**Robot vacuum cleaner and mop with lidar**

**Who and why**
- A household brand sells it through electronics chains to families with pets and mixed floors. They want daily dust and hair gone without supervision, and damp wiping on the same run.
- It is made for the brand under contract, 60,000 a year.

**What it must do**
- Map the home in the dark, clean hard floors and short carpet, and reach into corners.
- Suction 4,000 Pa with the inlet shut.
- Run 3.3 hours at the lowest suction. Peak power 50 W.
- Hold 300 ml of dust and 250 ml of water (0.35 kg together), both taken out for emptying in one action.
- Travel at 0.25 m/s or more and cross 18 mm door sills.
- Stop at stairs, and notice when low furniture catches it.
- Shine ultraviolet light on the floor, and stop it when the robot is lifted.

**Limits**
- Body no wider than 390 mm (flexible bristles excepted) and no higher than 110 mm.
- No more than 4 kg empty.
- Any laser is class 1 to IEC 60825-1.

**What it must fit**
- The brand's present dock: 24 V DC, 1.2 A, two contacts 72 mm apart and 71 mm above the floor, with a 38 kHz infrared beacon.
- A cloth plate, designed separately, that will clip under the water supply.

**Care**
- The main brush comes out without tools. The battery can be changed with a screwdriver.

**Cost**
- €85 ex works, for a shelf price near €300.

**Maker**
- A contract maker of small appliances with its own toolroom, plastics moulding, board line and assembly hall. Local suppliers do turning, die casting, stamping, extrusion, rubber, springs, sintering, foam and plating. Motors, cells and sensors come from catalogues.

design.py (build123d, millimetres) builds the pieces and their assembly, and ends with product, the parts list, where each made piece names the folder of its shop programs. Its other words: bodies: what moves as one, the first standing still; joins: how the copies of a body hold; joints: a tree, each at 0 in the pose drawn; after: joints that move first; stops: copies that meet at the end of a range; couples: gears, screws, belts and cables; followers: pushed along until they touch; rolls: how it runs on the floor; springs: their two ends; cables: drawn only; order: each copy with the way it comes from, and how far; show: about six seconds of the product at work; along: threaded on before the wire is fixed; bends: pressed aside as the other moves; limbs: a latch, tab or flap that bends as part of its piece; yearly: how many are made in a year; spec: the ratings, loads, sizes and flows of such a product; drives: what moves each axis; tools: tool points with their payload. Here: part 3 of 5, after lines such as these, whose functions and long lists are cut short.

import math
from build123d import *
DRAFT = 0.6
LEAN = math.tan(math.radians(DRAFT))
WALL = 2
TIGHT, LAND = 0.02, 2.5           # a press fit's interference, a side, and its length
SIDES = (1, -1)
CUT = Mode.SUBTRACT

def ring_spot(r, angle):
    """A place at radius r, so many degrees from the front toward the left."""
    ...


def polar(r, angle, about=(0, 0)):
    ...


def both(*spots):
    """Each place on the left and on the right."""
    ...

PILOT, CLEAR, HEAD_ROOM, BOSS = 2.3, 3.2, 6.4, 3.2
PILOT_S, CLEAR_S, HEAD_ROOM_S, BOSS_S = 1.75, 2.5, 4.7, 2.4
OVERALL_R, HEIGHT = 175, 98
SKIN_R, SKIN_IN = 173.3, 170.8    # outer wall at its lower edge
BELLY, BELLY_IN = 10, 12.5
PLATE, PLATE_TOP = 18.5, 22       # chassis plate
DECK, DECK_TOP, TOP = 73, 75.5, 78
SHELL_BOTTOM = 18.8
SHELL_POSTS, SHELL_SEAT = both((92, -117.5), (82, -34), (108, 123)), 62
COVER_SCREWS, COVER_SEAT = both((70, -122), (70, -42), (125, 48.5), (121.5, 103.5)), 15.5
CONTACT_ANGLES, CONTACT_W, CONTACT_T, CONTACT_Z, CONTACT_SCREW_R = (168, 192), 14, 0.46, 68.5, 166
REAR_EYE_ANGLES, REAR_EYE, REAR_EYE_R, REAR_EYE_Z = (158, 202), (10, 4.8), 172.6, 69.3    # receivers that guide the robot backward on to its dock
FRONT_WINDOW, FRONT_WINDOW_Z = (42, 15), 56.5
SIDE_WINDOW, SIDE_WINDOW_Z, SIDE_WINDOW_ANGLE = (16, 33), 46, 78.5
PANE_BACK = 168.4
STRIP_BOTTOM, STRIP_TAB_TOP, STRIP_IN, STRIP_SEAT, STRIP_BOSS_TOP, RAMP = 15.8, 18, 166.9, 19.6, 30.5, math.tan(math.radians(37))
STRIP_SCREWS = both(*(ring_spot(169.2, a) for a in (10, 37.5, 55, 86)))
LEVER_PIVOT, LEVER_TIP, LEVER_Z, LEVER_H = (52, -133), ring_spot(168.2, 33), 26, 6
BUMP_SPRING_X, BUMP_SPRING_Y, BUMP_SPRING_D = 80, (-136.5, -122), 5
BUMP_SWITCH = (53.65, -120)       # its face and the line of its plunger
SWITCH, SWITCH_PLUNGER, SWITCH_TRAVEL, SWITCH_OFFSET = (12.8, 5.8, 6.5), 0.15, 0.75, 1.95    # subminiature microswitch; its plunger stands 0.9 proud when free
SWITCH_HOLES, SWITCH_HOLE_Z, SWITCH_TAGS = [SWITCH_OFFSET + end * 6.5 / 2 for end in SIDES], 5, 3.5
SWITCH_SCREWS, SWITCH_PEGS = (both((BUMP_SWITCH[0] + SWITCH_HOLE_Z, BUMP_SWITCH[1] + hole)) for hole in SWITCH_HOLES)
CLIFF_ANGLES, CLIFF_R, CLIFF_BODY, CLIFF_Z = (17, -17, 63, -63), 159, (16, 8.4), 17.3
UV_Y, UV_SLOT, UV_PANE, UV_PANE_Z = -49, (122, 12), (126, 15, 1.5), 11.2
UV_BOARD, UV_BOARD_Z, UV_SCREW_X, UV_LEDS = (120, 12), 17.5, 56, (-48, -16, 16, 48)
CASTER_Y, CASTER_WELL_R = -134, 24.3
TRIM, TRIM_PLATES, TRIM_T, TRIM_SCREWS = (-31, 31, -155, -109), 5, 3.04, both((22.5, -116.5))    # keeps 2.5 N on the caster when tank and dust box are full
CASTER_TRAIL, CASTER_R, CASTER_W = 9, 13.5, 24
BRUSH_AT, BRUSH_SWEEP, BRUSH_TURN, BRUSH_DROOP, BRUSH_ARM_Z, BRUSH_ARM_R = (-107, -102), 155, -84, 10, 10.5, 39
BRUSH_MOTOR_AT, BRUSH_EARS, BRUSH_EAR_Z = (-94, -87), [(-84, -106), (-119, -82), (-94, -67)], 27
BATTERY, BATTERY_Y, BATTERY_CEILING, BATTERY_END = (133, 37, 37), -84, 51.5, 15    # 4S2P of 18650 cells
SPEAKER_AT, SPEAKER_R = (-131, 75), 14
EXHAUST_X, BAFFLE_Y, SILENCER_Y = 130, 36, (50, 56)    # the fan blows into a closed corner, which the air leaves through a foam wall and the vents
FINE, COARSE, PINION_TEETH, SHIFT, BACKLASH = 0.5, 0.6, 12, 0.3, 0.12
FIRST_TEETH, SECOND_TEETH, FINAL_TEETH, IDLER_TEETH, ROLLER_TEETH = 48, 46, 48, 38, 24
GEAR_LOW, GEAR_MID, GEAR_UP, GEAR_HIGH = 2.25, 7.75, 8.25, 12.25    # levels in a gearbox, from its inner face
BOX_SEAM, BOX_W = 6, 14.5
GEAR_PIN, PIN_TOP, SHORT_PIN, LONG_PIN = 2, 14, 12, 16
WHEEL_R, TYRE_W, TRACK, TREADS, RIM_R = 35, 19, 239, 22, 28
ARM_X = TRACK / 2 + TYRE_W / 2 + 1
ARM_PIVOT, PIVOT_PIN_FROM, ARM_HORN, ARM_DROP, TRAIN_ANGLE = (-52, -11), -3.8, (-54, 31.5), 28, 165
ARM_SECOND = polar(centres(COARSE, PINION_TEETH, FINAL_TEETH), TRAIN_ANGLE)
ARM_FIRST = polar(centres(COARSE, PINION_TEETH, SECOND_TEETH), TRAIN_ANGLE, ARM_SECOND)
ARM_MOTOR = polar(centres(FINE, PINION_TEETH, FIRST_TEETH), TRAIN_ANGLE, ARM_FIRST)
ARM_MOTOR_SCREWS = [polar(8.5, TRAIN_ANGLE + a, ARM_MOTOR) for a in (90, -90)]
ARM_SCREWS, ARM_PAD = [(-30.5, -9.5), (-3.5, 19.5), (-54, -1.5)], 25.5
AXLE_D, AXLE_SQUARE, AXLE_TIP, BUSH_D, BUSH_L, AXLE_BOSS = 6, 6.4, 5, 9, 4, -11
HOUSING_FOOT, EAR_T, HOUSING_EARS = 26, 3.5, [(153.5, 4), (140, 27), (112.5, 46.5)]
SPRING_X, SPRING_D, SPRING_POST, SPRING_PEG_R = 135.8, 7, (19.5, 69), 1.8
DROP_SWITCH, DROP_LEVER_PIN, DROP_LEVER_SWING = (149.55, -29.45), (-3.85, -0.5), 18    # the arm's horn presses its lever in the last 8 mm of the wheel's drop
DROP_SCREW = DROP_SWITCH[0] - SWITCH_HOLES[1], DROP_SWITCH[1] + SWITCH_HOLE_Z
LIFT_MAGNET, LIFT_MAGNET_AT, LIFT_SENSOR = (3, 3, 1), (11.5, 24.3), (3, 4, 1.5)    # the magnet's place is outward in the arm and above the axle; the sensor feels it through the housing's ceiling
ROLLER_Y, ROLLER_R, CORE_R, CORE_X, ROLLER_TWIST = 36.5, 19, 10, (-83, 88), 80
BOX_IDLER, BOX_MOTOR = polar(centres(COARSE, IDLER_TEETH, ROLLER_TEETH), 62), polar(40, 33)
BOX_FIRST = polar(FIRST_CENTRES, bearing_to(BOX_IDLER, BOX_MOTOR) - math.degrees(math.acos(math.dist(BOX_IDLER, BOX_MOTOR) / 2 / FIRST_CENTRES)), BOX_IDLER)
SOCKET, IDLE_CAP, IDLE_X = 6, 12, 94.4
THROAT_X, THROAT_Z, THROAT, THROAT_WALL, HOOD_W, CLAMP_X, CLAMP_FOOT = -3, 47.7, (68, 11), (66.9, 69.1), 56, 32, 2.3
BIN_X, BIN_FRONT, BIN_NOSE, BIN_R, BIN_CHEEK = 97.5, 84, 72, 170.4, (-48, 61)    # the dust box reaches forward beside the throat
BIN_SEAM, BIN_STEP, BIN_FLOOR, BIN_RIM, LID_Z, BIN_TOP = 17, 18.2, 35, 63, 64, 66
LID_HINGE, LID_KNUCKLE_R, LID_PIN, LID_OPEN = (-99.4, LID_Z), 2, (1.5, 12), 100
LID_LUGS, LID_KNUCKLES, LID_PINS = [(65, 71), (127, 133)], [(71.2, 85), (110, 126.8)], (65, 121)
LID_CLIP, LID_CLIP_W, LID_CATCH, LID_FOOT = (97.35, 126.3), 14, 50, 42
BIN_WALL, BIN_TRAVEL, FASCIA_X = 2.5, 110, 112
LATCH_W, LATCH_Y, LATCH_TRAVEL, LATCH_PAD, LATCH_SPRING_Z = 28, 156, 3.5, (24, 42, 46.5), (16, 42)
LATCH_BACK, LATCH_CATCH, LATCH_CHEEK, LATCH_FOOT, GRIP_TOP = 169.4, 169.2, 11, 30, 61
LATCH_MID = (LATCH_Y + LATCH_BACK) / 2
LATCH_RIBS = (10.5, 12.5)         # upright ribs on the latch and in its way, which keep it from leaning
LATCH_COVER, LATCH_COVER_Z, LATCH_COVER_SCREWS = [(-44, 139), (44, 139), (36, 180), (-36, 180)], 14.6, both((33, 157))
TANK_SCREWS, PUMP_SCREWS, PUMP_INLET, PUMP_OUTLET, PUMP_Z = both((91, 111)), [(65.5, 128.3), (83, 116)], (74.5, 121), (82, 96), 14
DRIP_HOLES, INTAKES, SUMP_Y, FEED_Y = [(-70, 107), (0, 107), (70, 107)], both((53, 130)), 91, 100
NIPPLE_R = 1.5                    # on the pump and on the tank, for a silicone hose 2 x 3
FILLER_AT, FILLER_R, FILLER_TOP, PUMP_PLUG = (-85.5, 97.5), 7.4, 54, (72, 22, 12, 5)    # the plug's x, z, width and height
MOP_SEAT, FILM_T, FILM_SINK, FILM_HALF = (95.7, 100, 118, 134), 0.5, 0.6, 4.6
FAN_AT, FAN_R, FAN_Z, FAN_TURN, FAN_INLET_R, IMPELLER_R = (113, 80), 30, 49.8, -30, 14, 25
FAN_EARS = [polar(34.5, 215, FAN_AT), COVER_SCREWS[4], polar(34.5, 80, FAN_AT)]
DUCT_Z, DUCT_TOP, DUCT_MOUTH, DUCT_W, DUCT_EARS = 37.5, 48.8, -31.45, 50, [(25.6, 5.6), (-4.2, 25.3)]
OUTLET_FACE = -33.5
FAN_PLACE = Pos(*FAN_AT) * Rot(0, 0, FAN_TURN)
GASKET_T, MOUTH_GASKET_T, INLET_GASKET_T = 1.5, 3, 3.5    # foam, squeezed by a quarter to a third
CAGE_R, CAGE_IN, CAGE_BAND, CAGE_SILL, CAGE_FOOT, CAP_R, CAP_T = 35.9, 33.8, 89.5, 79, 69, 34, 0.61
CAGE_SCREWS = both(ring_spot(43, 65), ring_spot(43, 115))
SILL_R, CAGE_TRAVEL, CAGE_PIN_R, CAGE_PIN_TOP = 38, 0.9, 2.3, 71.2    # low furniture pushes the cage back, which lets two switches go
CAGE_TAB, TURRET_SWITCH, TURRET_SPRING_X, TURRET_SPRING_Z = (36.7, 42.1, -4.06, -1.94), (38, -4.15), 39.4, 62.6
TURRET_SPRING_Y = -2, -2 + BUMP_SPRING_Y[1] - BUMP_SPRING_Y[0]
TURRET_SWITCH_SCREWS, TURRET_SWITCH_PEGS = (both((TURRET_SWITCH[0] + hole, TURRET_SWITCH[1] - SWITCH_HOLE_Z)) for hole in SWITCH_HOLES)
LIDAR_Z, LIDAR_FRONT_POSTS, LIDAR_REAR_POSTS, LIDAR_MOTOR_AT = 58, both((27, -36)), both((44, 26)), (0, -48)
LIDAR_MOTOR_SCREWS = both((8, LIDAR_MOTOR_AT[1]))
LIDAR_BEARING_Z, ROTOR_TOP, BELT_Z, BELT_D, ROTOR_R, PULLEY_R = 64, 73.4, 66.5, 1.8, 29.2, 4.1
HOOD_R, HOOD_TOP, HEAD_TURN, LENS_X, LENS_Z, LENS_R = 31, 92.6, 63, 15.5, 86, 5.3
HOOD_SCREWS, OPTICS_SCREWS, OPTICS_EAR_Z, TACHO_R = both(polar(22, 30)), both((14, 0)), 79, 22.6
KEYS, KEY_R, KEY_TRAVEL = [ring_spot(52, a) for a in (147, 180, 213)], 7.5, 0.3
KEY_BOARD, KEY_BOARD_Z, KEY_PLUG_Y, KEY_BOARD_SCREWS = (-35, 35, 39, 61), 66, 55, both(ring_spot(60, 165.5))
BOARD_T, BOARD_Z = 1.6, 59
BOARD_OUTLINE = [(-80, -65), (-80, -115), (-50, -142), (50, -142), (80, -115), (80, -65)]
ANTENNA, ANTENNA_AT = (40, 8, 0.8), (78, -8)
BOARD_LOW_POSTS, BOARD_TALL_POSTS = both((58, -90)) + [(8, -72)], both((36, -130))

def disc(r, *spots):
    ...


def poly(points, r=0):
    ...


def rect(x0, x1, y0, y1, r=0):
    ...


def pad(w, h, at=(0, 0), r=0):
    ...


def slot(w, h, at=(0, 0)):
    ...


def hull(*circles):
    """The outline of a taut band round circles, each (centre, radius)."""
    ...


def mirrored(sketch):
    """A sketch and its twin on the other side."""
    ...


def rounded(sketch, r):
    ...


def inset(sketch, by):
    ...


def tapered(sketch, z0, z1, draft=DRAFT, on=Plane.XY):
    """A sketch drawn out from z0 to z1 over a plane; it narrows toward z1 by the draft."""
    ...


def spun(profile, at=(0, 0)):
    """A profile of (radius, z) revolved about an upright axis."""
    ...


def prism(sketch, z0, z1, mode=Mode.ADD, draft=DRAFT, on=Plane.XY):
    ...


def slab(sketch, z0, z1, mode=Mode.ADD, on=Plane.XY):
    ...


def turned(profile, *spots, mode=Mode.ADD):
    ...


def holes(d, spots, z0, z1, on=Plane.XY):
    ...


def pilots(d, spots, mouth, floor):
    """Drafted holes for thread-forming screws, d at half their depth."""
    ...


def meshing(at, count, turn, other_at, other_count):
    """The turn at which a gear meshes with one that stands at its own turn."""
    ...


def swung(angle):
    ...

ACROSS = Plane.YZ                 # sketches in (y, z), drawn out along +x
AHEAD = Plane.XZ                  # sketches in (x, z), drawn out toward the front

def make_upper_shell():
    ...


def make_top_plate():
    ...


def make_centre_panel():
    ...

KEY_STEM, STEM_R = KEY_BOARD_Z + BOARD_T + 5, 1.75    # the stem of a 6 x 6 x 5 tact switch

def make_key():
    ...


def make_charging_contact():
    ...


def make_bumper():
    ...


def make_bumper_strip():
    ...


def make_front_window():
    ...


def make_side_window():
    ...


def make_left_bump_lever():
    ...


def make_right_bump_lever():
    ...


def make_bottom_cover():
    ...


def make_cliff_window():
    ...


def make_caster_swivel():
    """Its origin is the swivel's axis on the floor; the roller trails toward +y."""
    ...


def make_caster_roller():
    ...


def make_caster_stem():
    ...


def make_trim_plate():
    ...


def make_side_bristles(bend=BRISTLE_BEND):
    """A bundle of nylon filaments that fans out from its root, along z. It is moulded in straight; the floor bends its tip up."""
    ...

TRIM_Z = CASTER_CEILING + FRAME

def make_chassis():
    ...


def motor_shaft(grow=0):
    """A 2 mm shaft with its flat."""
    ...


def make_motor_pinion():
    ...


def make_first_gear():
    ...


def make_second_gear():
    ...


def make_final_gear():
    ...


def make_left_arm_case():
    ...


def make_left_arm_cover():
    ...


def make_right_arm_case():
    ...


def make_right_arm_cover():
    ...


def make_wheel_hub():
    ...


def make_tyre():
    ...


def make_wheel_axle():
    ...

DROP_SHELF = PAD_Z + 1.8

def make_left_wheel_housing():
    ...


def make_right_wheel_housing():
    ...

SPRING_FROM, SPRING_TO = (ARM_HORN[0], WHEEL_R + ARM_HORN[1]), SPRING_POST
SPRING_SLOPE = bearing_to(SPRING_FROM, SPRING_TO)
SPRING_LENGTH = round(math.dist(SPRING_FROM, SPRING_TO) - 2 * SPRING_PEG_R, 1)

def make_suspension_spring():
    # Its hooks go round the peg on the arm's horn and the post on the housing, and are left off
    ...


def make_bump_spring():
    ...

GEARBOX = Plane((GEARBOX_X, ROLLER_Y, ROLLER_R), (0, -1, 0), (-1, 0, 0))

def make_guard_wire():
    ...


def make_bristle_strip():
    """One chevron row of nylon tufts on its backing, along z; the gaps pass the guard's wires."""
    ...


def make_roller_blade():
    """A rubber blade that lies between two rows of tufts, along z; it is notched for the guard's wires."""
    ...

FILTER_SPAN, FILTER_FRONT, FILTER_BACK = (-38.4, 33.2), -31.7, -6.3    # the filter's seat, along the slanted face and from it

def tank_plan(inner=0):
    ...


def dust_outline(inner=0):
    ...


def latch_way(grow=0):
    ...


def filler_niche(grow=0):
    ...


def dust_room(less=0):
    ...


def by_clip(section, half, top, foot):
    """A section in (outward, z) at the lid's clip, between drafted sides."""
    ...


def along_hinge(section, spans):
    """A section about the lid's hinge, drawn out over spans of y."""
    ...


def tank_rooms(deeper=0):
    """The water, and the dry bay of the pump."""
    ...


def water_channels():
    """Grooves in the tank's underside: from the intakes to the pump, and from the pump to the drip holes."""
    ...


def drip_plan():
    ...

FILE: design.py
def intake_plan():
    (x_in, y_in), (x_take, y_take), half = PUMP_INLET, INTAKES[0], FILM_HALF
    return rounded(rect(-x_take - half, x_in + half, y_in - half, y_in + half) + mirrored(rect(x_take - half, x_take + half, y_in, y_take + half)), 2.5)


RING_SEAT = 0.76


def make_tank_base():
    slim = (BIN_FLOOR - BIN_SEAM) * LEAN
    floor_top = BELLY + WALL
    with BuildPart() as base:
        prism(inset(tank_plan(), slim), BIN_SEAM, BELLY)
        turned([(0, BELLY), (152, BELLY), (172, 15.3), (172, BIN_SEAM), (0, BIN_SEAM)], mode=Mode.INTERSECT)
        x, _, w, _ = PUMP_PLUG
        slab(tank_plan(1.4) - pad(w + 0.2, 8, (x, BIN_FRONT)), BIN_SEAM, BIN_STEP)    # the welding lip
        plan = tank_rooms() - mirrored(inset(rect(*MOP_SEAT), -2))
        rooms = tapered(plan - inset(poly(LATCH_COVER), -2.5), BIN_STEP, floor_top) + tapered(plan, BIN_STEP, LATCH_COVER_Z + WALL)
        add(rooms & spun([(0, floor_top), (151.7, floor_top), (170, 16.8), (170, 19), (0, 19)]), mode=CUT)
        prism(inset(poly(LATCH_COVER), -0.7), BELLY - 1, LATCH_COVER_Z, CUT)
        prism(mirrored(rect(*MOP_SEAT)), BELLY, BIN_SEAM - 1.5, CUT)    # for the tongues of the mop plate
        # The channels, and the recesses in which their covers are welded, clear of the floor
        covers = drip_plan() + intake_plan()
        slab(covers, floor_top - 0.5, floor_top + FILM_SINK)
        slab(inset(covers, -0.15), BELLY, BELLY + FILM_SINK, CUT)
        slab(water_channels(), BELLY, BELLY + FILM_SINK + 1, CUT)
        # Bosses of the latch cover, the pump's seat and the nipple for its hose
        prism(disc(BOSS_S, *LATCH_COVER_SCREWS), BIN_SEAM - 1, 22)
        slab(hull((PUMP_SCREWS[0], 4), (PUMP_INLET, 5.5), (PUMP_SCREWS[1], 4)), floor_top - 0.5, PUMP_Z)
        prism(disc(NIPPLE_R, PUMP_OUTLET), 19, floor_top - 0.5, draft=-DRAFT)
        prism(disc(3.6, *TANK_SCREWS), floor_top - 0.5, BIN_STEP)
        holes(PILOT_S, LATCH_COVER_SCREWS, BELLY, 20.8)
        holes(2.2, INTAKES, BELLY, BIN_SEAM)
        holes(1.6, [PUMP_INLET], BELLY, 20)
        holes(1, [PUMP_OUTLET], BELLY, 20)
        holes(5.1, [PUMP_INLET], PUMP_Z - RING_SEAT, PUMP_Z)    # for an O-ring 3 x 1
        holes(HEAD_ROOM_S, PUMP_SCREWS, BELLY, BELLY + 2.1)
        prism(disc(HEAD_ROOM_S / 2, *TANK_SCREWS), BELLY, BIN_STEP - WALL, CUT)
        holes(CLEAR_S, PUMP_SCREWS + TANK_SCREWS, BELLY, BIN_STEP)
        prism(rect(-4, 4, LATCH_Y, 180), BIN_STEP, BELLY, CUT)
    return base.part


def make_drip_film():
    with BuildPart() as film:
        slab(drip_plan(), 0, FILM_T)
        holes(2, DRIP_HOLES, 0, FILM_T)
    return film.part


def make_intake_film():
    with BuildPart() as film:
        slab(intake_plan(), 0, FILM_T)
    return film.part


def make_latch_cover():
    plan = rounded(poly(LATCH_COVER) & disc(OVERALL_R), 2)
    plate = LATCH_COVER_Z - 1.6
    with BuildPart() as cover:
        prism(plan, LATCH_COVER_Z, BELLY + 0.3)
        ribs = rect(-50, 50, LATCH_COVER_SCREWS[0][1] - 0.6, LATCH_COVER_SCREWS[0][1] + 0.6) + mirrored(rect(16, 17.2, 130, 180)) + disc(3.6, *LATCH_COVER_SCREWS)
        slab(inset(plan, 1.4) - ribs, BELLY, plate, CUT)
        prism(disc(3, (0, LATCH_MID)), LATCH_COVER_Z, LATCH_SPRING_Z[0])    # seat of the latch's spring
        prism(disc(1.9, (0, LATCH_MID)), LATCH_SPRING_Z[0], LATCH_SPRING_Z[0] + 16)
        prism(disc(1.5, (0, LATCH_MID)), BELLY, LATCH_SPRING_Z[0] - 1.6, CUT)
        holes(HEAD_ROOM_S, LATCH_COVER_SCREWS, BELLY, plate)
        holes(CLEAR_S, LATCH_COVER_SCREWS, BELLY, LATCH_COVER_Z)
    return cover.part


def make_bin_latch():
    """A long slider with a well for a finger, which presses it down and pulls the bin out by its lip."""
    w, low, high = LATCH_PAD
    plan, top, tip = rect(-LATCH_W / 2, LATCH_W / 2, LATCH_Y, LATCH_BACK, 1), BIN_TOP - 0.5, BIN_TOP + LATCH_TRAVEL
    with BuildPart() as latch:
        prism(plan, low, LATCH_FOOT)
        prism(plan, low, top)
        slab(mirrored(rect(*LATCH_RIBS, LATCH_Y, LATCH_Y + 1)), low, top)
        prism(rect(-w / 2, w / 2, LATCH_BACK - 1.5, 180) & disc(174.3), low, high)
        barb = poly([(LATCH_CATCH - 7.7, top), (LATCH_CATCH - 1.2, tip), (LATCH_CATCH - 0.8, tip), (LATCH_CATCH - 0.06, BIN_TOP + 0.6), (LATCH_CATCH - 0.05, top)])
        add(tapered(barb, -20, 20, 0, ACROSS) & tapered(plan, low, tip))
        prism(rect(-LATCH_CHEEK, LATCH_CHEEK, LATCH_Y + 1.8, 172.2, 1) & disc(172.4), tip, low + WALL, CUT)
        prism(rect(-LATCH_W / 2 + 1.6, LATCH_W / 2 - 1.6, LATCH_Y + 1.5, LATCH_BACK - 1.5), LATCH_FOOT, LATCH_SPRING_Z[1], CUT)
    return latch.part


BIN_BACK = [(BIN_R - (BIN_TOP - BIN_FLOOR - WALL) * LEAN, BIN_TOP), (BIN_R, BIN_FLOOR + WALL), (BIN_R, BIN_FLOOR), (BIN_R - (BIN_FLOOR - SHELL_BOTTOM) * LEAN, SHELL_BOTTOM)]


def make_bin_fascia():
    w, low, high = LATCH_PAD
    with BuildPart() as fascia:
        turned([(SKIN_R - 0.3, SHELL_BOTTOM + 0.05), (SKIN_R - 0.55, BIN_TOP - 0.3), *BIN_BACK])
        prism(rect(-FASCIA_X - 0.5, FASCIA_X + 0.5, 0, 80), -100, -180, Mode.INTERSECT, 1, AHEAD)
        slab(rect(-w / 2 - 0.3, w / 2 + 0.3, low - LATCH_TRAVEL, high) + rect(0.7 - LATCH_CHEEK, LATCH_CHEEK - 0.7, low, GRIP_TOP, 2), -160, -180, CUT, AHEAD)
    return fascia.part


def lid_plan():
    inner = 0.5
    return rounded((dust_outline(inner) & disc(BIN_R - inner, (0.9, -0.2))) - latch_way(inner) - filler_niche(inner), 2)


def clip_window():
    """Over the barb of the lid's clip."""
    return Pos(*LID_CLIP) * tapered(rect(-0.4, 1.35, -LID_CLIP_W / 2 - 0.5, LID_CLIP_W / 2 + 0.5), BIN_TOP, LID_CATCH)


LID_HEEL = polar(2.5, -42.5 - LID_OPEN)    # it meets the bin's wall when the lid is open


def make_bin_lid():
    leg = poly([(0.2, LID_Z), (0.2, LID_CATCH - 0.7), (1.6, LID_CATCH - 3.4), (1.7, LID_FOOT + 3.5), (3.4, LID_FOOT), (4.7, LID_FOOT), (4.7, LID_FOOT + 0.7), (3.1, LID_FOOT + 3.8), (2.9, LID_Z)])
    with BuildPart() as lid:
        slab(lid_plan() + Pos(*LID_CLIP) * rect(-1, 2.9, -LID_CLIP_W / 2 - 3.5, LID_CLIP_W / 2 + 3.5), LID_Z, BIN_TOP)
        add(by_clip(leg, LID_CLIP_W / 2, LID_Z, LID_FOOT))    # a finger under its flared foot frees it and lifts the lid
        add(clip_window(), mode=CUT)
        add(along_hinge(hull(((0, 0), LID_KNUCKLE_R), (LID_HEEL, 0.3)) + rect(0, 4, 0, BIN_TOP - LID_Z), LID_KNUCKLES))
        add(along_hinge(disc(LID_PIN[0] / 2 + 0.05), [(y - 0.2, y + LID_PIN[1] + 0.2) for y in LID_PINS]), mode=CUT)
        ribs = rect(-88, 26, 78, 79.2) + rect(-60, 55, 144, 145.2) + rect(-25, -23.8, 79, 145) + rect(23.8, 25, 79, 145)
        prism(ribs, LID_Z, LID_Z - 4.5)
    return lid.part


def make_lid_gasket():
    """It covers the rim, the filter and the clean room."""
    with BuildPart() as gasket:
        slab(lid_plan() - dust_room(1.6), 0, GASKET_T)
    return gasket.part


def make_fill_plug():
    """With a tab to pull it by, and a vent, by which the tank breathes."""
    with BuildPart() as plug:
        turned([(0, -0.3), (4, -0.3), (4.1, -6), (5.4, -6), (6.2, -5), (6.2, 0), (FILLER_R, 0), (FILLER_R, 1.7), (0, 1.7)])
        prism(pad(12, 2.6, r=1), 1.7, BIN_TOP - FILLER_TOP)
        holes(1.3, [(0, 2.8)], -1, 2)
    return plug.part


FLAP_T, FLAP_Z, FLAP_HINGE = 0.5, (39, 60), 55.5

def make_inlet_flap():
    with BuildPart() as flap:
        slab(rect(-THROAT[0] / 2 - 3, THROAT[0] / 2 + 3, 0, FLAP_Z[1] - FLAP_Z[0], 1.5), 0, FLAP_T)
    return flap.part


FILTER_W, FILTER_H, MESH_T, FOAM_T, PLEAT_T, PLEATS = FILTER_SPAN[1] - FILTER_SPAN[0] - 0.8, BIN_RIM - BIN_FLOOR - WALL, 0.8, 3, 19, 30
FILTER_T, FILTER_FACE = MESH_T + FOAM_T + PLEAT_T, (FILTER_W - 2.4, FILTER_H - 2.4)


def make_foam_filter():
    with BuildPart() as foam:
        slab(pad(FILTER_FACE[0] + 0.4, FILTER_FACE[1] + 0.4, r=0.6), 0, FOAM_T)
    return foam.part


def make_mesh_screen():
    w, h = FILTER_FACE
    with BuildPart() as screen:
        slab(pad(w + 2 * TIGHT, h + 2 * TIGHT) - [pad(7.6, h / 2 - 1.4, (8.4 * (k - 3.5), y * (h / 4 - 0.3))) for k in range(8) for y in SIDES], 0, MESH_T)
    return screen.part


def make_pleated_filter():
    """Its frame holds the mesh and the foam too, and has a lip to lift it by, which fits one way round only."""
    w, h = FILTER_FACE
    steps = [(w + 0.4) * (k / 2 / PLEATS - 0.5) for k in range(2 * PLEATS + 1)]
    with BuildPart() as cartridge:
        slab(pad(FILTER_W, FILTER_H) - pad(w, h), 0, FILTER_T)
        slab(rect(-12, 12, h / 2, FILTER_H / 2), -7, 0)
        folds = [(x, MESH_T + FOAM_T + (PLEAT_T - 4) * (k % 2)) for k, x in enumerate(steps)]
        slab(poly(folds + [(x, z + 4) for x, z in folds[::-1]]), -h / 2 - 0.2, h / 2 + 0.2, on=AHEAD)
    return cartridge.part


def make_filter_gasket():
    with BuildPart() as gasket:
        slab(pad(FILTER_W, FILTER_H, r=0.6) - pad(FILTER_W - 6, FILTER_H - 6, r=1), 0, MOUTH_GASKET_T)
    return gasket.part


# ---------------------------------------------------------------- fan duct
def duct_plan(inner=0):
    w, r = DUCT_W / 2 - inner, 20.5 - inner
    toward = math.degrees(math.atan2(w, DUCT_MOUTH) - math.acos(r / math.hypot(w, DUCT_MOUTH)))
    x, y = polar(r, toward)
    return disc(r) + poly([(DUCT_MOUTH, w), (x, y), (x, -y), (DUCT_MOUTH, -w)])


def duct_room():
    taper = (20 - DUCT_MOUTH) * LEAN
    side = poly([(DUCT_MOUTH, DUCT_Z + 1.5), (20, DUCT_Z + 1.5 + taper), (20, DUCT_TOP - 1.5 - taper), (DUCT_MOUTH, DUCT_TOP - 1.5)])
    return tapered(duct_plan(1.8), DUCT_Z, DUCT_TOP, 0) & tapered(side, -30, 30, 0, AHEAD)


def make_fan_duct():
    with BuildPart() as duct:
        prism(duct_plan() + rect(DUCT_MOUTH - 2, DUCT_MOUTH, -DUCT_W / 2, DUCT_W / 2), DUCT_Z, DUCT_TOP)
        slab(rect(-60, DUCT_MOUTH, -40, 40), DUCT_Z, DUCT_TOP, CUT)
        slab(Sketch() + [hull((spot, 4), ((spot[0] * 0.8, spot[1] * 0.8), 4.2)) for spot in DUCT_EARS] - disc(19.5), DUCT_Z, DUCT_Z + WALL)
        add(duct_room(), mode=CUT)
        holes(2 * FAN_INLET_R, [(0, 0)], DUCT_TOP - 3, DUCT_TOP)
        holes(CLEAR, DUCT_EARS, DUCT_Z, DUCT_Z + WALL)
    return duct.part


def make_fan_gasket():
    with BuildPart() as gasket:
        slab(disc(FAN_INLET_R + 5) - disc(FAN_INLET_R), 0, GASKET_T)
    return gasket.part


def make_duct_gasket():
    with BuildPart() as gasket:
        slab(pad(DUCT_W + 2.4, DUCT_TOP - DUCT_Z + 1.3, (0, 0.2), 1.5) - pad(DUCT_W - 3.6, DUCT_TOP - DUCT_Z - 3.2, r=1), 0, MOUTH_GASKET_T)
    return gasket.part


def make_exhaust_foam():
    """A wall of coarse foam in (x, z), notched for the fan's nose."""
    with BuildPart() as foam:
        slab(rounded(rect(EXHAUST_X + 1.3, 160.6, PLATE_TOP, DECK - 0.2) - rect(0, FAN_AT[0] + FAN_R - 0.2, FAN_Z, FAN_Z + 16.5), 0.6), 0, SILENCER_Y[1] - SILENCER_Y[0])
    return foam.part


def make_battery_pad():
    with BuildPart() as cushion:
        slab(pad(20, 30, r=2), 0, MOUTH_GASKET_T)
    return cushion.part


# ---------------------------------------------------------------- lidar
def make_turret_cage():
    ceiling, sill_in = HEIGHT - CAP_T - 1.9, CAGE_R + 0.6
    with BuildPart() as cage:
        turned([(0, ceiling), (CAGE_IN - 0.1, ceiling), (CAGE_IN, CAGE_BAND), (CAGE_R, CAGE_BAND), (CAGE_R - 0.15, HEIGHT - 0.9), (CAGE_R - 0.9, HEIGHT),
                (CAP_R + 0.15, HEIGHT), (CAP_R + 0.15, HEIGHT - CAP_T), (0, HEIGHT - CAP_T)])
        turned([(sill_in + 0.15, CAGE_FOOT), (SILL_R, CAGE_FOOT), (SILL_R - 0.3, CAGE_SILL - 0.7), (SILL_R - 0.8, CAGE_SILL), (sill_in, CAGE_SILL)])
        post = spun([(CAGE_IN + 0.25, CAGE_FOOT), (sill_in + 0.5, CAGE_FOOT), (sill_in + 0.4, CAGE_SILL - 0.1), (sill_in, CAGE_SILL),
                     (CAGE_R, CAGE_BAND), (CAGE_R - 0.5, CAGE_BAND + 1), (CAGE_IN - 0.01, CAGE_BAND + 1)])
        add([post & swung(90 * k) * tapered(rect(-1.5, 1.5, -45, -30), CAGE_BAND + 1, CAGE_FOOT) for k in range(4)])
        # Four slotted ears on which it slides, and two tabs that stand between a spring and a switch
        slots = [(x, y - CAGE_TRAVEL / 2) for x, y in CAGE_SCREWS]
        ears = Sketch() + [hull((spot, 4.2), ((spot[0] * 0.85, spot[1] * 0.85), 5)) for spot in slots] + mirrored(rect(CAGE_TAB[0] - 1, CAGE_TAB[1] + 0.6, -6, 9, 1))
        slab(ears - disc(sill_in + 0.8), CAGE_FOOT, CAGE_FOOT + WALL)
        prism(mirrored(rect(*CAGE_TAB)), CAGE_FOOT, LIDAR_TOP + 0.3)
        prism(mirrored(rect(TURRET_SPRING_X - 0.7, TURRET_SPRING_X + 0.7, CAGE_TAB[2] + 1, 8)), CAGE_FOOT, TURRET_SPRING_Z + BUMP_SPRING_D / 2 + 0.3)    # keeps the spring in
        slab(Sketch([slot(2 * CAGE_PIN_R + 0.3, 2 * CAGE_PIN_R + CAGE_TRAVEL + 0.06, spot) for spot in slots]), CAGE_FOOT, CAGE_FOOT + WALL, CUT)
    return cage.part


def make_turret_cap():
    with BuildPart() as cap:
        slab(disc(CAP_R), 0, CAP_T)
    return cap.part


LIDAR_TOP = LIDAR_Z + WALL
BEARING_TOP, BOND = LIDAR_BEARING_Z + 7, 0.05    # 6804: 20 x 32 x 7, bonded with epoxy in slip fits
LINK_R, LINK_GAP = 6.25, 0.5                     # the head's power and data cross this gap without contact


def lidar_plan(grow=0):
    return hull((LIDAR_MOTOR_AT, 13.5 + grow), *((spot, 4.6 + grow) for spot in LIDAR_FRONT_POSTS + LIDAR_REAR_POSTS + both((44, -10))))


def make_lidar_base():
    mounts = LIDAR_FRONT_POSTS + LIDAR_REAR_POSTS
    with BuildPart() as base:
        slab(lidar_plan(), LIDAR_Z, LIDAR_TOP)
        turned([(LINK_R + 0.03, LIDAR_TOP), (11.5, LIDAR_TOP), (11.4, LIDAR_BEARING_Z), (10 - BOND, LIDAR_BEARING_Z), (10 - BOND, LIDAR_BEARING_Z + LAND),
                (9.75, BEARING_TOP - 0.2), (LINK_R + 0.03, BEARING_TOP - 0.2)])
        prism(disc(8.3), LIDAR_Z, BEARING_TOP - 3, CUT)
        prism(disc(3.4, *CAGE_SCREWS), LIDAR_TOP, CAGE_FOOT)
        slab(disc(CAGE_PIN_R, *CAGE_SCREWS), CAGE_FOOT, CAGE_PIN_TOP)
        x, end = TURRET_SPRING_X, TURRET_SPRING_Y[1]
        prism(mirrored(rect(x - 4.1, x + 4.1, 0, end + 1.6) - rect(x - 2.7, x + 2.7, -10, end - 0.03)), LIDAR_TOP, TURRET_SPRING_Z + 3.5)
        slab(disc(0.95, *TURRET_SWITCH_PEGS), LIDAR_TOP, LIDAR_TOP + 3)
        prism(disc(2.2, *TURRET_SWITCH_SCREWS), LIDAR_Z, LIDAR_Z - 3)
        holes(1.6, TURRET_SWITCH_SCREWS, LIDAR_Z - 3, LIDAR_TOP)
        pilots(PILOT_S, CAGE_SCREWS, CAGE_PIN_TOP, LIDAR_TOP + 2)
        holes(CLEAR, mounts, LIDAR_Z, LIDAR_TOP)
        holes(6.3, [LIDAR_MOTOR_AT], LIDAR_Z, LIDAR_TOP)
        holes(2.2, LIDAR_MOTOR_SCREWS, LIDAR_Z, LIDAR_TOP)
        slab(pad(4.2, 6.6, (0, TACHO_R)), LIDAR_Z, LIDAR_TOP, CUT)
    return base.part


def make_lidar_rotor():
    under, flange = ROTOR_TOP - 1.8, BELT_Z - BELT_D / 2 - 0.1
    with BuildPart() as rotor:
        turned([(LINK_R + 0.03, under), (13.8, under), (13.8, BEARING_TOP), (16 + BOND, BEARING_TOP), (16 + BOND, BEARING_TOP - LAND), (16.25, LIDAR_BEARING_Z),
                (17.9, LIDAR_BEARING_Z), (18, under), (ROTOR_R - 1.9, under), (ROTOR_R - 1.8, flange - 1.3), (HOOD_R + 0.5, flange - 1.3), (HOOD_R + 0.5, flange),
                (ROTOR_R, flange), (ROTOR_R - 0.09, ROTOR_TOP - 0.4), (ROTOR_R - 0.5, ROTOR_TOP), (LINK_R + 0.03, ROTOR_TOP)])
        vanes = [tapered(pad(4.6 if k else 2.3, 1.3, (0, TACHO_R)), under + 0.5, LIDAR_TOP + 2.6) for k in range(15)]    # the speed sensor counts them; the narrow one marks zero
        add([swung(24 * k) * vane for k, vane in enumerate(vanes)])
        prism(disc(BOSS_S + 0.1, *HOOD_SCREWS), ROTOR_TOP - 0.5, HOOD_TOP - 1.6)
        prism(disc(BOSS_S, *OPTICS_SCREWS), ROTOR_TOP - 0.5, OPTICS_EAR_Z)
        prism(disc(1.2, *HOOD_SCREWS), under, HOOD_TOP - 10, CUT)
        pilots(PILOT_S, HOOD_SCREWS, HOOD_TOP - 1.6, HOOD_TOP - 8.5)
        pilots(PILOT_S, OPTICS_SCREWS, OPTICS_EAR_Z, ROTOR_TOP - 0.5)
    return rotor.part


def lens_holes():
    return tapered(disc(LENS_R, *both((LENS_X, LENS_Z - 1))), HOOD_R + 2, 18, DRAFT, AHEAD)


def make_lidar_hood():
    foot = BELT_Z + BELT_D / 2 + 0.2
    with BuildPart() as hood:
        turned([(0, HOOD_TOP), (HOOD_R - 1.1, HOOD_TOP), (HOOD_R - 0.27, HOOD_TOP - 0.8), (HOOD_R, foot), (ROTOR_R + 0.1, foot), (ROTOR_R - 0.16, HOOD_TOP - 1.6), (0, HOOD_TOP - 1.6)])
        add(lens_holes(), mode=CUT)
        holes(CLEAR_S, HOOD_SCREWS, HOOD_TOP - 2, HOOD_TOP)
    return hood.part


def make_lidar_pulley():
    half = BELT_D / 2 + 0.1
    with BuildPart() as pulley:
        turned([(0, -3.5), (2.6, -3.5), (2.6, -half - 1), (PULLEY_R + 1.5, -half - 1), (PULLEY_R + 1.5, -half - 0.1), (PULLEY_R, -half), (PULLEY_R, half),
                (PULLEY_R + 1.5, half + 0.1), (PULLEY_R + 1.5, half + 1), (0, half + 1)])
        slab(motor_shaft(-TIGHT), -3.5, half + 1, CUT)
    return pulley.part


def make_lidar_belt():
    with BuildPart() as belt:
        path = hull(((0, 0), ROTOR_R + BELT_D / 2), (LIDAR_MOTOR_AT, PULLEY_R + BELT_D / 2)).wire()
        with BuildSketch(Plane(path @ 0, z_dir=path % 0)):
            Circle(BELT_D / 2)
        sweep(path=path)
    return belt.part


# ---------------------------------------------------------------- boards
def make_main_board():
    with BuildPart() as board:
        slab(poly(BOARD_OUTLINE), 0, BOARD_T)
        holes(CLEAR, BOARD_LOW_POSTS + BOARD_TALL_POSTS, 0, BOARD_T)
    return board.part


def make_key_board():
    with BuildPart() as board:
        slab(rect(*KEY_BOARD), 0, BOARD_T)
        holes(CLEAR_S, KEY_BOARD_SCREWS, 0, BOARD_T)
    return board.part


def make_uv_board():
    with BuildPart() as board:
        slab(pad(*UV_BOARD), 0, BOARD_T)
        holes(CLEAR_S, both((UV_SCREW_X, 0)), 0, BOARD_T)
    return board.part


# ---------------------------------------------------------------- bought parts
def recess(head_top, d):
    """A cross recess in a screw's head."""
    slab(pad(d, d / 4) + pad(d / 4, d), head_top - d * 0.35, head_top, CUT)


def tapping_screw(d, length):
    """ISO 7049 pan head, thread-forming."""
    head_r, head_h = {2: (1.8, 1.4), 2.2: (2.1, 1.8), 2.9: (2.75, 2.4)}[d]
    with BuildPart() as screw:
        turned([(0, -length), (d / 10, -length), (d / 2, -length + 0.8 * d), (d / 2, 0), (head_r, 0), (head_r, head_h * 0.55), (head_r * 0.66, head_h), (0, head_h)])
        recess(head_h, d * 0.95)
    return screw.part


def machine_screw(d, length):
    """ISO 7045 pan head."""
    head_r, head_h = {2: (2, 1.6), 3: (2.8, 2.4)}[d]
    with BuildPart() as screw:
        turned([(0, -length), (d * 0.38, -length), (d / 2, -length + d * 0.12), (d / 2, 0), (head_r, 0), (head_r, head_h * 0.45), (head_r * 0.57, head_h), (0, head_h)])
        recess(head_h, d * 0.9)
    return screw.part


STRIP_SCREW_L = 8


def make_strip_screw():
    """ISO 7050 ST2.2 countersunk; z = 0 is its top."""
    with BuildPart() as screw:
        turned([(0, -STRIP_SCREW_L), (0.2, -STRIP_SCREW_L), (1.1, -STRIP_SCREW_L + 1.8), (1.1, -1), (2.1, 0), (0, 0)])
        recess(0, 2.1)
    return screw.part


def dowel(d, length):
    """ISO 2338."""
    with BuildPart() as pin:
        turned([(0, 0), (0.4 * d, 0), (d / 2, d / 10), (d / 2, length - d / 10), (0.4 * d, length), (0, length)])
    return pin.part


def make_lid_pin():
    """The straight knurl at one end bites into the bin's lug."""
    d, length = LID_PIN
    with BuildPart() as pin:
        add(dowel(d, length))
        slab(Sketch([swung(45 * k) * poly([(d / 2 - 0.1, -0.12), (d / 2 + 0.06, 0), (d / 2 - 0.1, 0.12)]) for k in range(8)]), 0.5, 4.5)
    return pin.part


def sleeve(bore, outside, length):
    with BuildPart() as ring:
        slab(disc(outside / 2) - disc(bore / 2), 0, length)
    return ring.part


def make_inlet_ring():
    """O-ring 3 x 1."""
    with BuildPart() as ring:
        Torus(2, 0.5)
    return ring.part


def can_motor(r, length, boss_r, screw_d, screw_pitch):
    """A brushed motor's can below its face at z = 0, with a bearing boss, two tapped holes and its solder tags."""
    turned([(0, 1.5), (boss_r, 1.5), (boss_r, 0), (r - 0.6, 0), (r, -0.6), (r, -length), (0, -length)])
    holes(2.1, [(0, 0)], -8, 2)
    holes(screw_d, both((screw_pitch / 2, 0)), -3.5, 0)
    slab(Sketch([pad(2, 0.5, (0, y * r * 0.7)) for y in SIDES]), -length - 2.5, -length)


WHEEL_MOTOR, ROLLER_MOTOR, LIDAR_MOTOR = (12.2, 31, 3.2, 3, 17), (13.85, 47, 5, 3, 16), (12.2, 12.3, 3.05, 2, 16)


def make_wheel_motor():
    """Size 370, with the encoder's board and magnet disc on its tail."""
    r, length = WHEEL_MOTOR[:2]
    with BuildPart() as motor:
        can_motor(*WHEEL_MOTOR)
        slab(disc(r), -length - 3.6, -length - 2)
        slab(disc(6.5), -length - 7, -length - 3.6)
    return motor.part


def make_roller_motor():
    with BuildPart() as motor:
        can_motor(*ROLLER_MOTOR)
        slab(disc(5), -ROLLER_MOTOR[1] - 2.5, -ROLLER_MOTOR[1])
    return motor.part


def make_lidar_motor():
    with BuildPart() as motor:
        can_motor(*LIDAR_MOTOR)
    return motor.part


def make_motor_shaft():
    with BuildPart() as shaft:
        slab(disc(1), -7.9, 3.5)
        slab(motor_shaft(), 3.5, GEAR_MID + 0.25)
    return shaft.part


def make_lidar_motor_shaft():
    with BuildPart() as shaft:
        flat = BELT_Z - LIDAR_Z - 3.5
        slab(disc(1), -7.9, flat)
        slab(motor_shaft(), flat, flat + 5.5)
    return shaft.part


def make_side_gearmotor():
    with BuildPart() as unit:
        slab(hull((BRUSH_AT, 11.8), (BRUSH_MOTOR_AT, 14.5)), PLATE_TOP + 0.3, 35)
        slab(Sketch() + [hull((spot, 3.8), (BRUSH_MOTOR_AT, 6)) for spot in BRUSH_EARS], BRUSH_EAR_Z, BRUSH_EAR_Z + WALL)
        slab(disc(12.2, BRUSH_MOTOR_AT), 35, 54)
        slab(disc(3, BRUSH_MOTOR_AT), 54, 55.5)
        holes(8.1, [BRUSH_AT], PLATE_TOP, 33)
        holes(CLEAR, BRUSH_EARS, BRUSH_EAR_Z, 35)
    return unit.part


def make_side_gearmotor_output():
    with BuildPart() as output:
        slab(disc(4), 15, 32.9)
        slab(pad(5, 5), 9.7, 15)
        holes(3, [(0, 0)], 9, 18)
    return output.part


def make_blower():
    """A flat centrifugal blower, inlet down, with its driver board on its back."""
    x, y = FAN_AT
    roof = FAN_Z + 17.5
    with BuildPart() as blower:
        turned([(0, FAN_Z), (FAN_R - 2, FAN_Z), (FAN_R, FAN_Z + 2), (FAN_R, roof - 3), (FAN_R - 3, roof), (20, roof), (19, roof + 2), (0, roof + 2)], FAN_AT)
        slab(rect(x + 15, x + FAN_R - 0.2, SILENCER_Y[0], y), FAN_Z + 0.5, roof - 1)
        slab(Sketch() + [hull((spot, 3.6), (FAN_AT, 12)) for spot in FAN_EARS], FAN_Z, FAN_Z + WALL)
        slab(pad(28, 26, FAN_AT, 5), roof + 2, roof + 3.4)
        slab(pad(10, 5, (x, y - 9)) + disc(4, FAN_AT), roof + 3.4, roof + 5.2)
        holes(2 * FAN_R - 4, [FAN_AT], FAN_Z + 1.5, roof - 2.5)
        slab(rect(x + 16.5, x + FAN_R - 2.2, SILENCER_Y[0] - 1, y), FAN_Z + 2, roof - 2.5, CUT)
        holes(2 * FAN_INLET_R, [FAN_AT], FAN_Z, FAN_Z + 2)
        holes(3.1, [FAN_AT], roof - 3, roof + 4)
        holes(CLEAR, FAN_EARS, FAN_Z, FAN_Z + WALL)
    return blower.part


def make_blower_impeller():
    with BuildPart() as impeller:
        turned([(0, 7), (4, 7), (9, 12.5), (IMPELLER_R, 12.5), (IMPELLER_R, 14), (1.5, 14), (1.5, 21.4), (0, 21.4)])
        slab(Sketch([swung(40 * k) * poly([(12, 0), (13, -0.4), (22.1, 11.5), (21.4, 12.3)]) for k in range(9)]), 3, 13)
    return impeller.part


def make_battery():
    w, d, h = BATTERY
    with BuildPart() as pack:
        slab(pad(d, h, (0, h / 2), 9), -w / 2, w / 2, on=ACROSS)
    return pack.part


def make_battery_connector():
    """Socket and plug, mated; its back lies on x = 0."""
    with BuildPart() as connector:
        slab(rect(-8, 0, -16, -4), 3.5, 11.5)
        slab(rect(-7.2, -0.8, -4, 2), 4.3, 10.7)
    return connector.part


def make_microswitch():
    """The origin is on its face, at the plunger; the body and its three tags lie above."""
    length, width, height = SWITCH
    with BuildPart() as switch:
        slab(pad(width, length, (0, SWITCH_OFFSET)), 0, height)
        slab(Sketch([pad(0.9, 0.4, (0, SWITCH_OFFSET + 5.08 * k)) for k in (-1, 0, 1)]), height, height + SWITCH_TAGS)
        slab(pad(3, 1.3), 0, 2.5, CUT)
        holes(2.15, [(hole, SWITCH_HOLE_Z) for hole in SWITCH_HOLES], -width, width, ACROSS)
    return switch.part


def make_switch_plunger():
    with BuildPart() as plunger:
        slab(pad(2.9, 1.2), -SWITCH_PLUNGER, 2.4)
    return plunger.part


def make_switch_lever():
    """A hinge lever, let go; the origin is its pin."""
    with BuildPart() as lever:
        slab(swung(-DROP_LEVER_SWING) * rect(0, SWITCH[0], -0.15, 0.15) + disc(0.45), -2, 2, on=ACROSS)
    return lever.part


def make_key_switch():
    with BuildPart() as switch:
        slab(pad(6, 6), 0, 3.5)
        holes(2 * STEM_R + 0.1, [(0, 0)], 1.5 - KEY_TRAVEL, 3.5)
    return switch.part


def make_key_switch_stem():
    with BuildPart() as stem:
        slab(disc(STEM_R), 1.5, 5)
    return stem.part


def sensor(w, h, t, eyes):
    """A small board with its optics, looking along +z."""
    with BuildPart() as unit:
        slab(pad(w, h, r=0.5), -t, 0)
        holes(min(w, h) / 3, eyes, -0.8, 0)
    return unit.part


def make_cliff_sensor():
    with BuildPart() as unit:
        add(sensor(CLIFF_BODY[0] - 2.55, CLIFF_BODY[1] - 2.55, 9, both((3, 0))))
        slab(pad(1.1, CLIFF_BODY[1] - 2.7), 0, PLATE - CLIFF_Z)
    return unit.part


def make_speed_sensor():
    with BuildPart() as fork:
        slab(pad(4, 6.4), 0, 8)
        slab(pad(9, 6.4), WALL, WALL + 1)
        slab(pad(5, 3), 4, 8, CUT)
    return fork.part


def make_ranging_module():
    with BuildPart() as module:
        slab(rect(-21, 21, -18, -4), ROTOR_TOP, HOOD_TOP - 2.2)
        slab(disc(LENS_R + 0.3, *both((LENS_X, LENS_Z - 1.3))), 10, 30, on=AHEAD)
        slab(Sketch([hull((spot, 3), ((spot[0], -5), 3.2)) for spot in OPTICS_SCREWS]), OPTICS_EAR_Z, OPTICS_EAR_Z + 1.6)
        slab(disc(ROTOR_R - 0.6), ROTOR_TOP, HOOD_TOP, Mode.INTERSECT)
        holes(CLEAR_S, OPTICS_SCREWS, ROTOR_TOP, HOOD_TOP)
    return module.part


def make_link_transmitter():
    with BuildPart() as stator:
        slab(disc(LINK_R), LIDAR_TOP, BEARING_TOP - 0.2)
        holes(3, [(0, 0)], BEARING_TOP - 2, BEARING_TOP)
    return stator.part


def make_link_receiver():
    """with an infrared diode on its axis."""
    face = BEARING_TOP - 0.2 + LINK_GAP
    with BuildPart() as rotor:
        slab(disc(LINK_R), face, ROTOR_TOP)
        holes(3, [(0, 0)], face, face + 1)
    return rotor.part


def make_speaker():
    with BuildPart() as speaker:
        turned([(0, 0), (SPEAKER_R, 0), (SPEAKER_R, 5.5), (SPEAKER_R - 1.5, 5.5), (5, 3.8), (0, 4.6)])
    return speaker.part


def make_water_pump():
    x, y = PUMP_INLET
    with BuildPart() as pump:
        slab(hull((PUMP_SCREWS[0], 3.4), (PUMP_INLET, 7), (PUMP_SCREWS[1], 3.4)), PUMP_Z, 22)
        slab(pad(14, 12, PUMP_INLET, 2), 22, 33.5)
        slab(disc(6, (x - 3, 27.5)) & rect(0, 100, 22.5, 32.5), -y + 5, -y + 23, on=AHEAD)
        slab(disc(NIPPLE_R, (x + 5, 29)), -y + 5, -y + 10, on=AHEAD)
        holes(PILOT_S, PUMP_SCREWS, PUMP_Z, 21)
        holes(1.6, [PUMP_INLET], PUMP_Z, 18)
    return pump.part


def make_pump_pins():
    with BuildPart() as block:
        slab(pad(*PUMP_PLUG[2:]), 0, 2.4)
        slab(disc(0.75, *both((2.5, 0))), 2.4, 3.2)
    return block.part


def make_pump_pads():
    x, z, w, h = PUMP_PLUG
    with BuildPart() as block:
        slab(rect(-w / 2, w / 2, BIN_SEAM - z, h / 2), 0, 2.4)
    return block.part


def make_antenna():
    with BuildPart() as antenna:
        slab(pad(*ANTENNA[:2], r=1), 0, ANTENNA[2])
    return antenna.part


def make_lift_magnet():
    with BuildPart() as magnet:
        slab(pad(*LIFT_MAGNET[:2]), 0, LIFT_MAGNET[2])
    return magnet.part


def make_lift_sensor():
    with BuildPart() as unit:
        slab(pad(*LIFT_SENSOR[:2]), 0, LIFT_SENSOR[2])
    return unit.part


def make_uv_window():
    with BuildPart() as pane:
        slab(pad(*UV_PANE[:2]), 0, UV_PANE[2])
    return pane.part


# ---------------------------------------------------------------- assembly
def along_x(x, y, z, way=1, turn=0):
    """A place whose z runs along x (way 1) or against it, turned about that axis."""
    return Plane((x, y, z), (0, *polar(1, turn)), (way, 0, 0)).location


def along_y(x, y, z, way=1):
    return Plane((x, y, z), (1, 0, 0), (0, way, 0)).location


def from_below(spot, z):
    return Pos(*spot, z) * Rot(180, 0, 0)


def in_arm(side, spot=(0, 0), z=0, turn=0, way=1):
    return along_x(side * (ARM_X + z), spot[0], WHEEL_R + spot[1], side * way, turn)


def in_gearbox(spot=(0, 0), z=0, turn=0):
    return GEARBOX.location * Pos(*spot, z) * swung(turn)


def on_roller(x, way=1, turn=0):
    return along_x(x, ROLLER_Y, ROLLER_R, way, turn)


def at_outlet(x, z, y=0):
    return FAN_PLACE * along_x(OUTLET_FACE + x, y, z)


def in_filter(depth):
    return at_outlet(FILTER_FRONT + 0.3 + depth, (BIN_FLOOR + WALL + BIN_RIM) / 2, sum(FILTER_SPAN) / 2)


SECOND_TURN = meshing((0, 0), FINAL_TEETH, 0, ARM_SECOND, PINION_TEETH)
FIRST_TURN = meshing(ARM_SECOND, SECOND_TEETH, SECOND_TURN, ARM_FIRST, PINION_TEETH)
PINION_TURN = meshing(ARM_FIRST, FIRST_TEETH, FIRST_TURN, ARM_MOTOR, PINION_TEETH)
IDLER_TURN = meshing((0, 0), ROLLER_TEETH, 0, BOX_IDLER, IDLER_TEETH)
BOX_FIRST_TURN = meshing(BOX_IDLER, IDLER_TEETH, IDLER_TURN, BOX_FIRST, PINION_TEETH)
BOX_PINION_TURN = meshing(BOX_FIRST, FIRST_TEETH, BOX_FIRST_TURN, BOX_MOTOR, PINION_TEETH)
CASTER, HEAD, BRUSH = Pos(0, CASTER_Y), swung(HEAD_TURN), Pos(*BRUSH_AT) * swung(BRUSH_TURN)
CASTER_AXLE_Y = CASTER_Y + CASTER_TRAIL
SPRING_START = polar(SPRING_PEG_R, SPRING_SLOPE, SPRING_FROM)
SPRING_END = polar(SPRING_LENGTH, SPRING_SLOPE, SPRING_START)
FLAP_FOOT = BIN_NOSE + WALL + (BIN_RIM - FLAP_Z[0]) * LEAN
BEARING_X = IDLE_X + 0.3
LEVER_TOP = LEVER_Z + LEVER_H / 2 + 0.2
SENSOR_T = 4
BUMP_SWITCHES = [Pos(side * BUMP_SWITCH[0], BUMP_SWITCH[1], LEVER_Z) * Rot(0, side * 90, 0) for side in SIDES]
DROP_SWITCHES = [Plane((side * DROP_SWITCH[0], DROP_SWITCH[1], DROP_SHELF + SWITCH[1] / 2), (0, 0, -side), (0, 1, 0)).location for side in SIDES]
DROP_LEVERS = [place * Pos(0, *DROP_LEVER_PIN) for place in DROP_SWITCHES]
TURRET_SWITCHES = [Plane((side * TURRET_SWITCH[0], TURRET_SWITCH[1], LIDAR_TOP + SWITCH[1] / 2), (0, 0, -side), (0, -1, 0)).location for side in SIDES]

if __name__ == "__main__":
    screw, short_screw, small_screw, motor_screw = tapping_screw(2.9, 9.5), tapping_screw(2.9, 8), tapping_screw(2.2, 6.5), machine_screw(3, 5)
    pinion, first_gear, second_gear, final_gear, shaft = make_motor_pinion(), make_first_gear(), make_second_gear(), make_final_gear(), make_motor_shaft()
    gear_pin, axle_bush, switch, wheel_motor = dowel(GEAR_PIN, SHORT_PIN), sleeve(AXLE_D + 0.03, BUSH_D, BUSH_L), make_microswitch(), make_wheel_motor()
    hub, tyre, axle, spring, bump_spring = make_wheel_hub(), make_tyre(), make_wheel_axle(), make_suspension_spring(), make_bump_spring()
    key, key_switch, contact, strip_screw, side_window = make_key(), make_key_switch(), make_charging_contact(), make_strip_screw(), make_side_window()
    cliff_window, cliff_sensor, bristle_strip, bristles = make_cliff_window(), make_cliff_sensor(), make_bristle_strip(), make_side_bristles()
    receiver, battery_pad, plunger, key_stem = sensor(12, 10, SENSOR_T, both((3, 0))), make_battery_pad(), make_switch_plunger(), make_key_switch_stem()
    trim_plate, guard_wire, switch_lever, switch_screw, washer = make_trim_plate(), make_guard_wire(), make_switch_lever(), tapping_screw(2, 10), sleeve(3.2, 7, 0.5)
    blade, lid_pin = make_roller_blade(), make_lid_pin()
    assembly = Compound(children=[
        Location() * make_chassis(),  # Chassis-1
        Location() * make_bottom_cover(),  # Bottom cover-1
        Location() * make_upper_shell(),  # Upper shell-1
        Location() * make_top_plate(),  # Top plate-1
        Location() * make_centre_panel(),  # Centre panel-1
        *[Pos(*spot) * key for spot in KEYS],  # Key
        *[Pos(*spot, KEY_BOARD_Z + BOARD_T) * key_switch for spot in KEYS],  # Key switch
        *[Pos(*spot, KEY_BOARD_Z + BOARD_T) * key_stem for spot in KEYS],  # Key switch stem
        Pos(0, 0, KEY_BOARD_Z) * make_key_board(),  # Key board-1
        *[from_below(spot, KEY_BOARD_Z) * small_screw for spot in KEY_BOARD_SCREWS],  # Key board screw
        *[swung(a) * contact for a in CONTACT_ANGLES],  # Charging contact
        *[from_below(ring_spot(CONTACT_SCREW_R, a), CONTACT_Z - CONTACT_T) * tapping_screw(2.2, 5) for a in CONTACT_ANGLES],  # Contact screw
        *[from_below(spot, SHELL_SEAT - WALL) * screw for spot in SHELL_POSTS],  # Shell screw
        *[from_below(spot, COVER_SEAT) * screw for spot in COVER_SCREWS],  # Cover screw
        Location() * make_bumper(),  # Bumper-1
        Location() * make_bumper_strip(),  # Bumper strip-1

        *[from_below(spot, STRIP_SEAT - 0.02) * strip_screw for spot in STRIP_SCREWS],  # Strip screw
        Location() * make_front_window(),  # Front window-1
        *[swung(side * SIDE_WINDOW_ANGLE) * side_window for side in SIDES],  # Side window
        *[swung(a) * along_y(0, -PANE_BACK, z, -1) * receiver for a, z in ((0, FRONT_WINDOW_Z), (SIDE_WINDOW_ANGLE, SIDE_WINDOW_Z))],  # Dock receiver
        swung(-SIDE_WINDOW_ANGLE) * along_y(0, -PANE_BACK, SIDE_WINDOW_Z, -1) * sensor(10, 12, SENSOR_T, [(0, 2), (0, -2)]),  # Wall sensor-1
        *[swung(a) * along_y(0, -REAR_EYE_R, REAR_EYE_Z, -1) * sensor(*REAR_EYE, SENSOR_T, [(0, 0)]) for a in REAR_EYE_ANGLES],  # Rear receiver
        Location() * make_left_bump_lever(),  # Left bump lever-1
        Location() * make_right_bump_lever(),  # Right bump lever-1
        *[Pos(*spot, LEVER_TOP) * washer for spot in both(LEVER_PIVOT)],  # Lever washer
        *[Pos(*spot, LEVER_TOP + 0.5) * short_screw for spot in both(LEVER_PIVOT)],  # Lever screw
        *[along_y(side * BUMP_SPRING_X, BUMP_SPRING_Y[0], LEVER_Z) * bump_spring for side in SIDES],  # Bump spring
        *[place * switch for place in BUMP_SWITCHES],  # Bump switch
        *[place * plunger for place in BUMP_SWITCHES],  # Bump switch plunger
        *[Pos(*spot, LEVER_Z + SWITCH[1] / 2) * switch_screw for spot in SWITCH_SCREWS],  # Switch screw
        *[swung(a) * cliff_window for a in CLIFF_ANGLES],  # Cliff window
        *[swung(a) * from_below((0, -CLIFF_R), PLATE) * cliff_sensor for a in CLIFF_ANGLES],  # Cliff sensor
        CASTER * make_caster_swivel(),  # Caster swivel-1
        CASTER * make_caster_stem(),  # Caster stem-1
        along_x(0, CASTER_AXLE_Y, CASTER_R) * make_caster_roller(),  # Caster roller-1
        along_x(-20, CASTER_AXLE_Y, CASTER_R) * dowel(3, 40),  # Caster pin-1
        *[Pos(0, 0, TRIM_Z + k * TRIM_T) * trim_plate for k in range(TRIM_PLATES)],  # Trim plate
        *[Pos(*spot, TRIM_Z + TRIM_PLATES * TRIM_T) * tapping_screw(2.9, 22) for spot in TRIM_SCREWS],  # Trim screw
        along_x(ARM_X, 0, WHEEL_R) * make_left_arm_case(),  # Left arm case-1
        along_x(ARM_X, 0, WHEEL_R) * make_left_arm_cover(),  # Left arm cover-1
        along_x(-ARM_X, 0, WHEEL_R) * make_right_arm_case(),  # Right arm case-1
        along_x(-ARM_X, 0, WHEEL_R) * make_right_arm_cover(),  # Right arm cover-1
        *[in_arm(side, spot, BOX_SEAM + 1.6) * small_screw for side in SIDES for spot in ARM_SCREWS],  # Arm screw
        *[in_arm(side, ARM_MOTOR, turn=TRAIN_ANGLE + 90) * wheel_motor for side in SIDES],  # Wheel motor
        *[in_arm(side, ARM_MOTOR, turn=PINION_TURN) * shaft for side in SIDES],  # Wheel motor shaft
        *[in_arm(side, spot, WALL) * motor_screw for side in SIDES for spot in ARM_MOTOR_SCREWS],  # Motor screw
        *[in_arm(side, ARM_MOTOR, turn=PINION_TURN) * pinion for side in SIDES],  # Motor pinion
        *[in_arm(side, ARM_FIRST, turn=FIRST_TURN) * first_gear for side in SIDES],  # First gear
        *[in_arm(side, ARM_SECOND, turn=SECOND_TURN) * second_gear for side in SIDES],  # Second gear
        *[in_arm(side) * final_gear for side in SIDES],  # Final gear
        *[in_arm(side, ARM_FIRST, PIN_TOP - SHORT_PIN) * gear_pin for side in SIDES],  # Gear pin
        *[in_arm(side, ARM_SECOND, PIN_TOP - LONG_PIN) * dowel(GEAR_PIN, LONG_PIN) for side in SIDES],  # Long gear pin
        *[in_arm(side, z=z) * axle_bush for side in SIDES for z in (AXLE_BOSS, WALL - BUSH_L)],  # Axle bush
        *[in_arm(side) * axle for side in SIDES],  # Wheel axle
        *[in_arm(side) * hub for side in SIDES],  # Wheel hub
        *[in_arm(side) * tyre for side in SIDES],  # Tyre
        *[in_arm(side, ARM_PIVOT, PIVOT_PIN_FROM) * dowel(4, 24) for side in SIDES],  # Pivot pin
        Location() * make_left_wheel_housing(),  # Left wheel housing-1
        Location() * make_right_wheel_housing(),  # Right wheel housing-1
        *[Pos(side * x, y, HOUSING_FOOT + EAR_T) * screw for side in SIDES for x, y in HOUSING_EARS],  # Housing screw
        *[Pos(side * SPRING_X, *SPRING_START) * Rot(SPRING_SLOPE - 90, 0, 0) * spring for side in SIDES],  # Suspension spring
        *[place * switch for place in DROP_SWITCHES],  # Drop switch
        *[place * switch_lever for place in DROP_LEVERS],  # Drop switch lever
        *[Pos(*spot, DROP_SHELF + SWITCH[1]) * switch_screw for spot in both(DROP_SCREW)],  # Drop switch screw
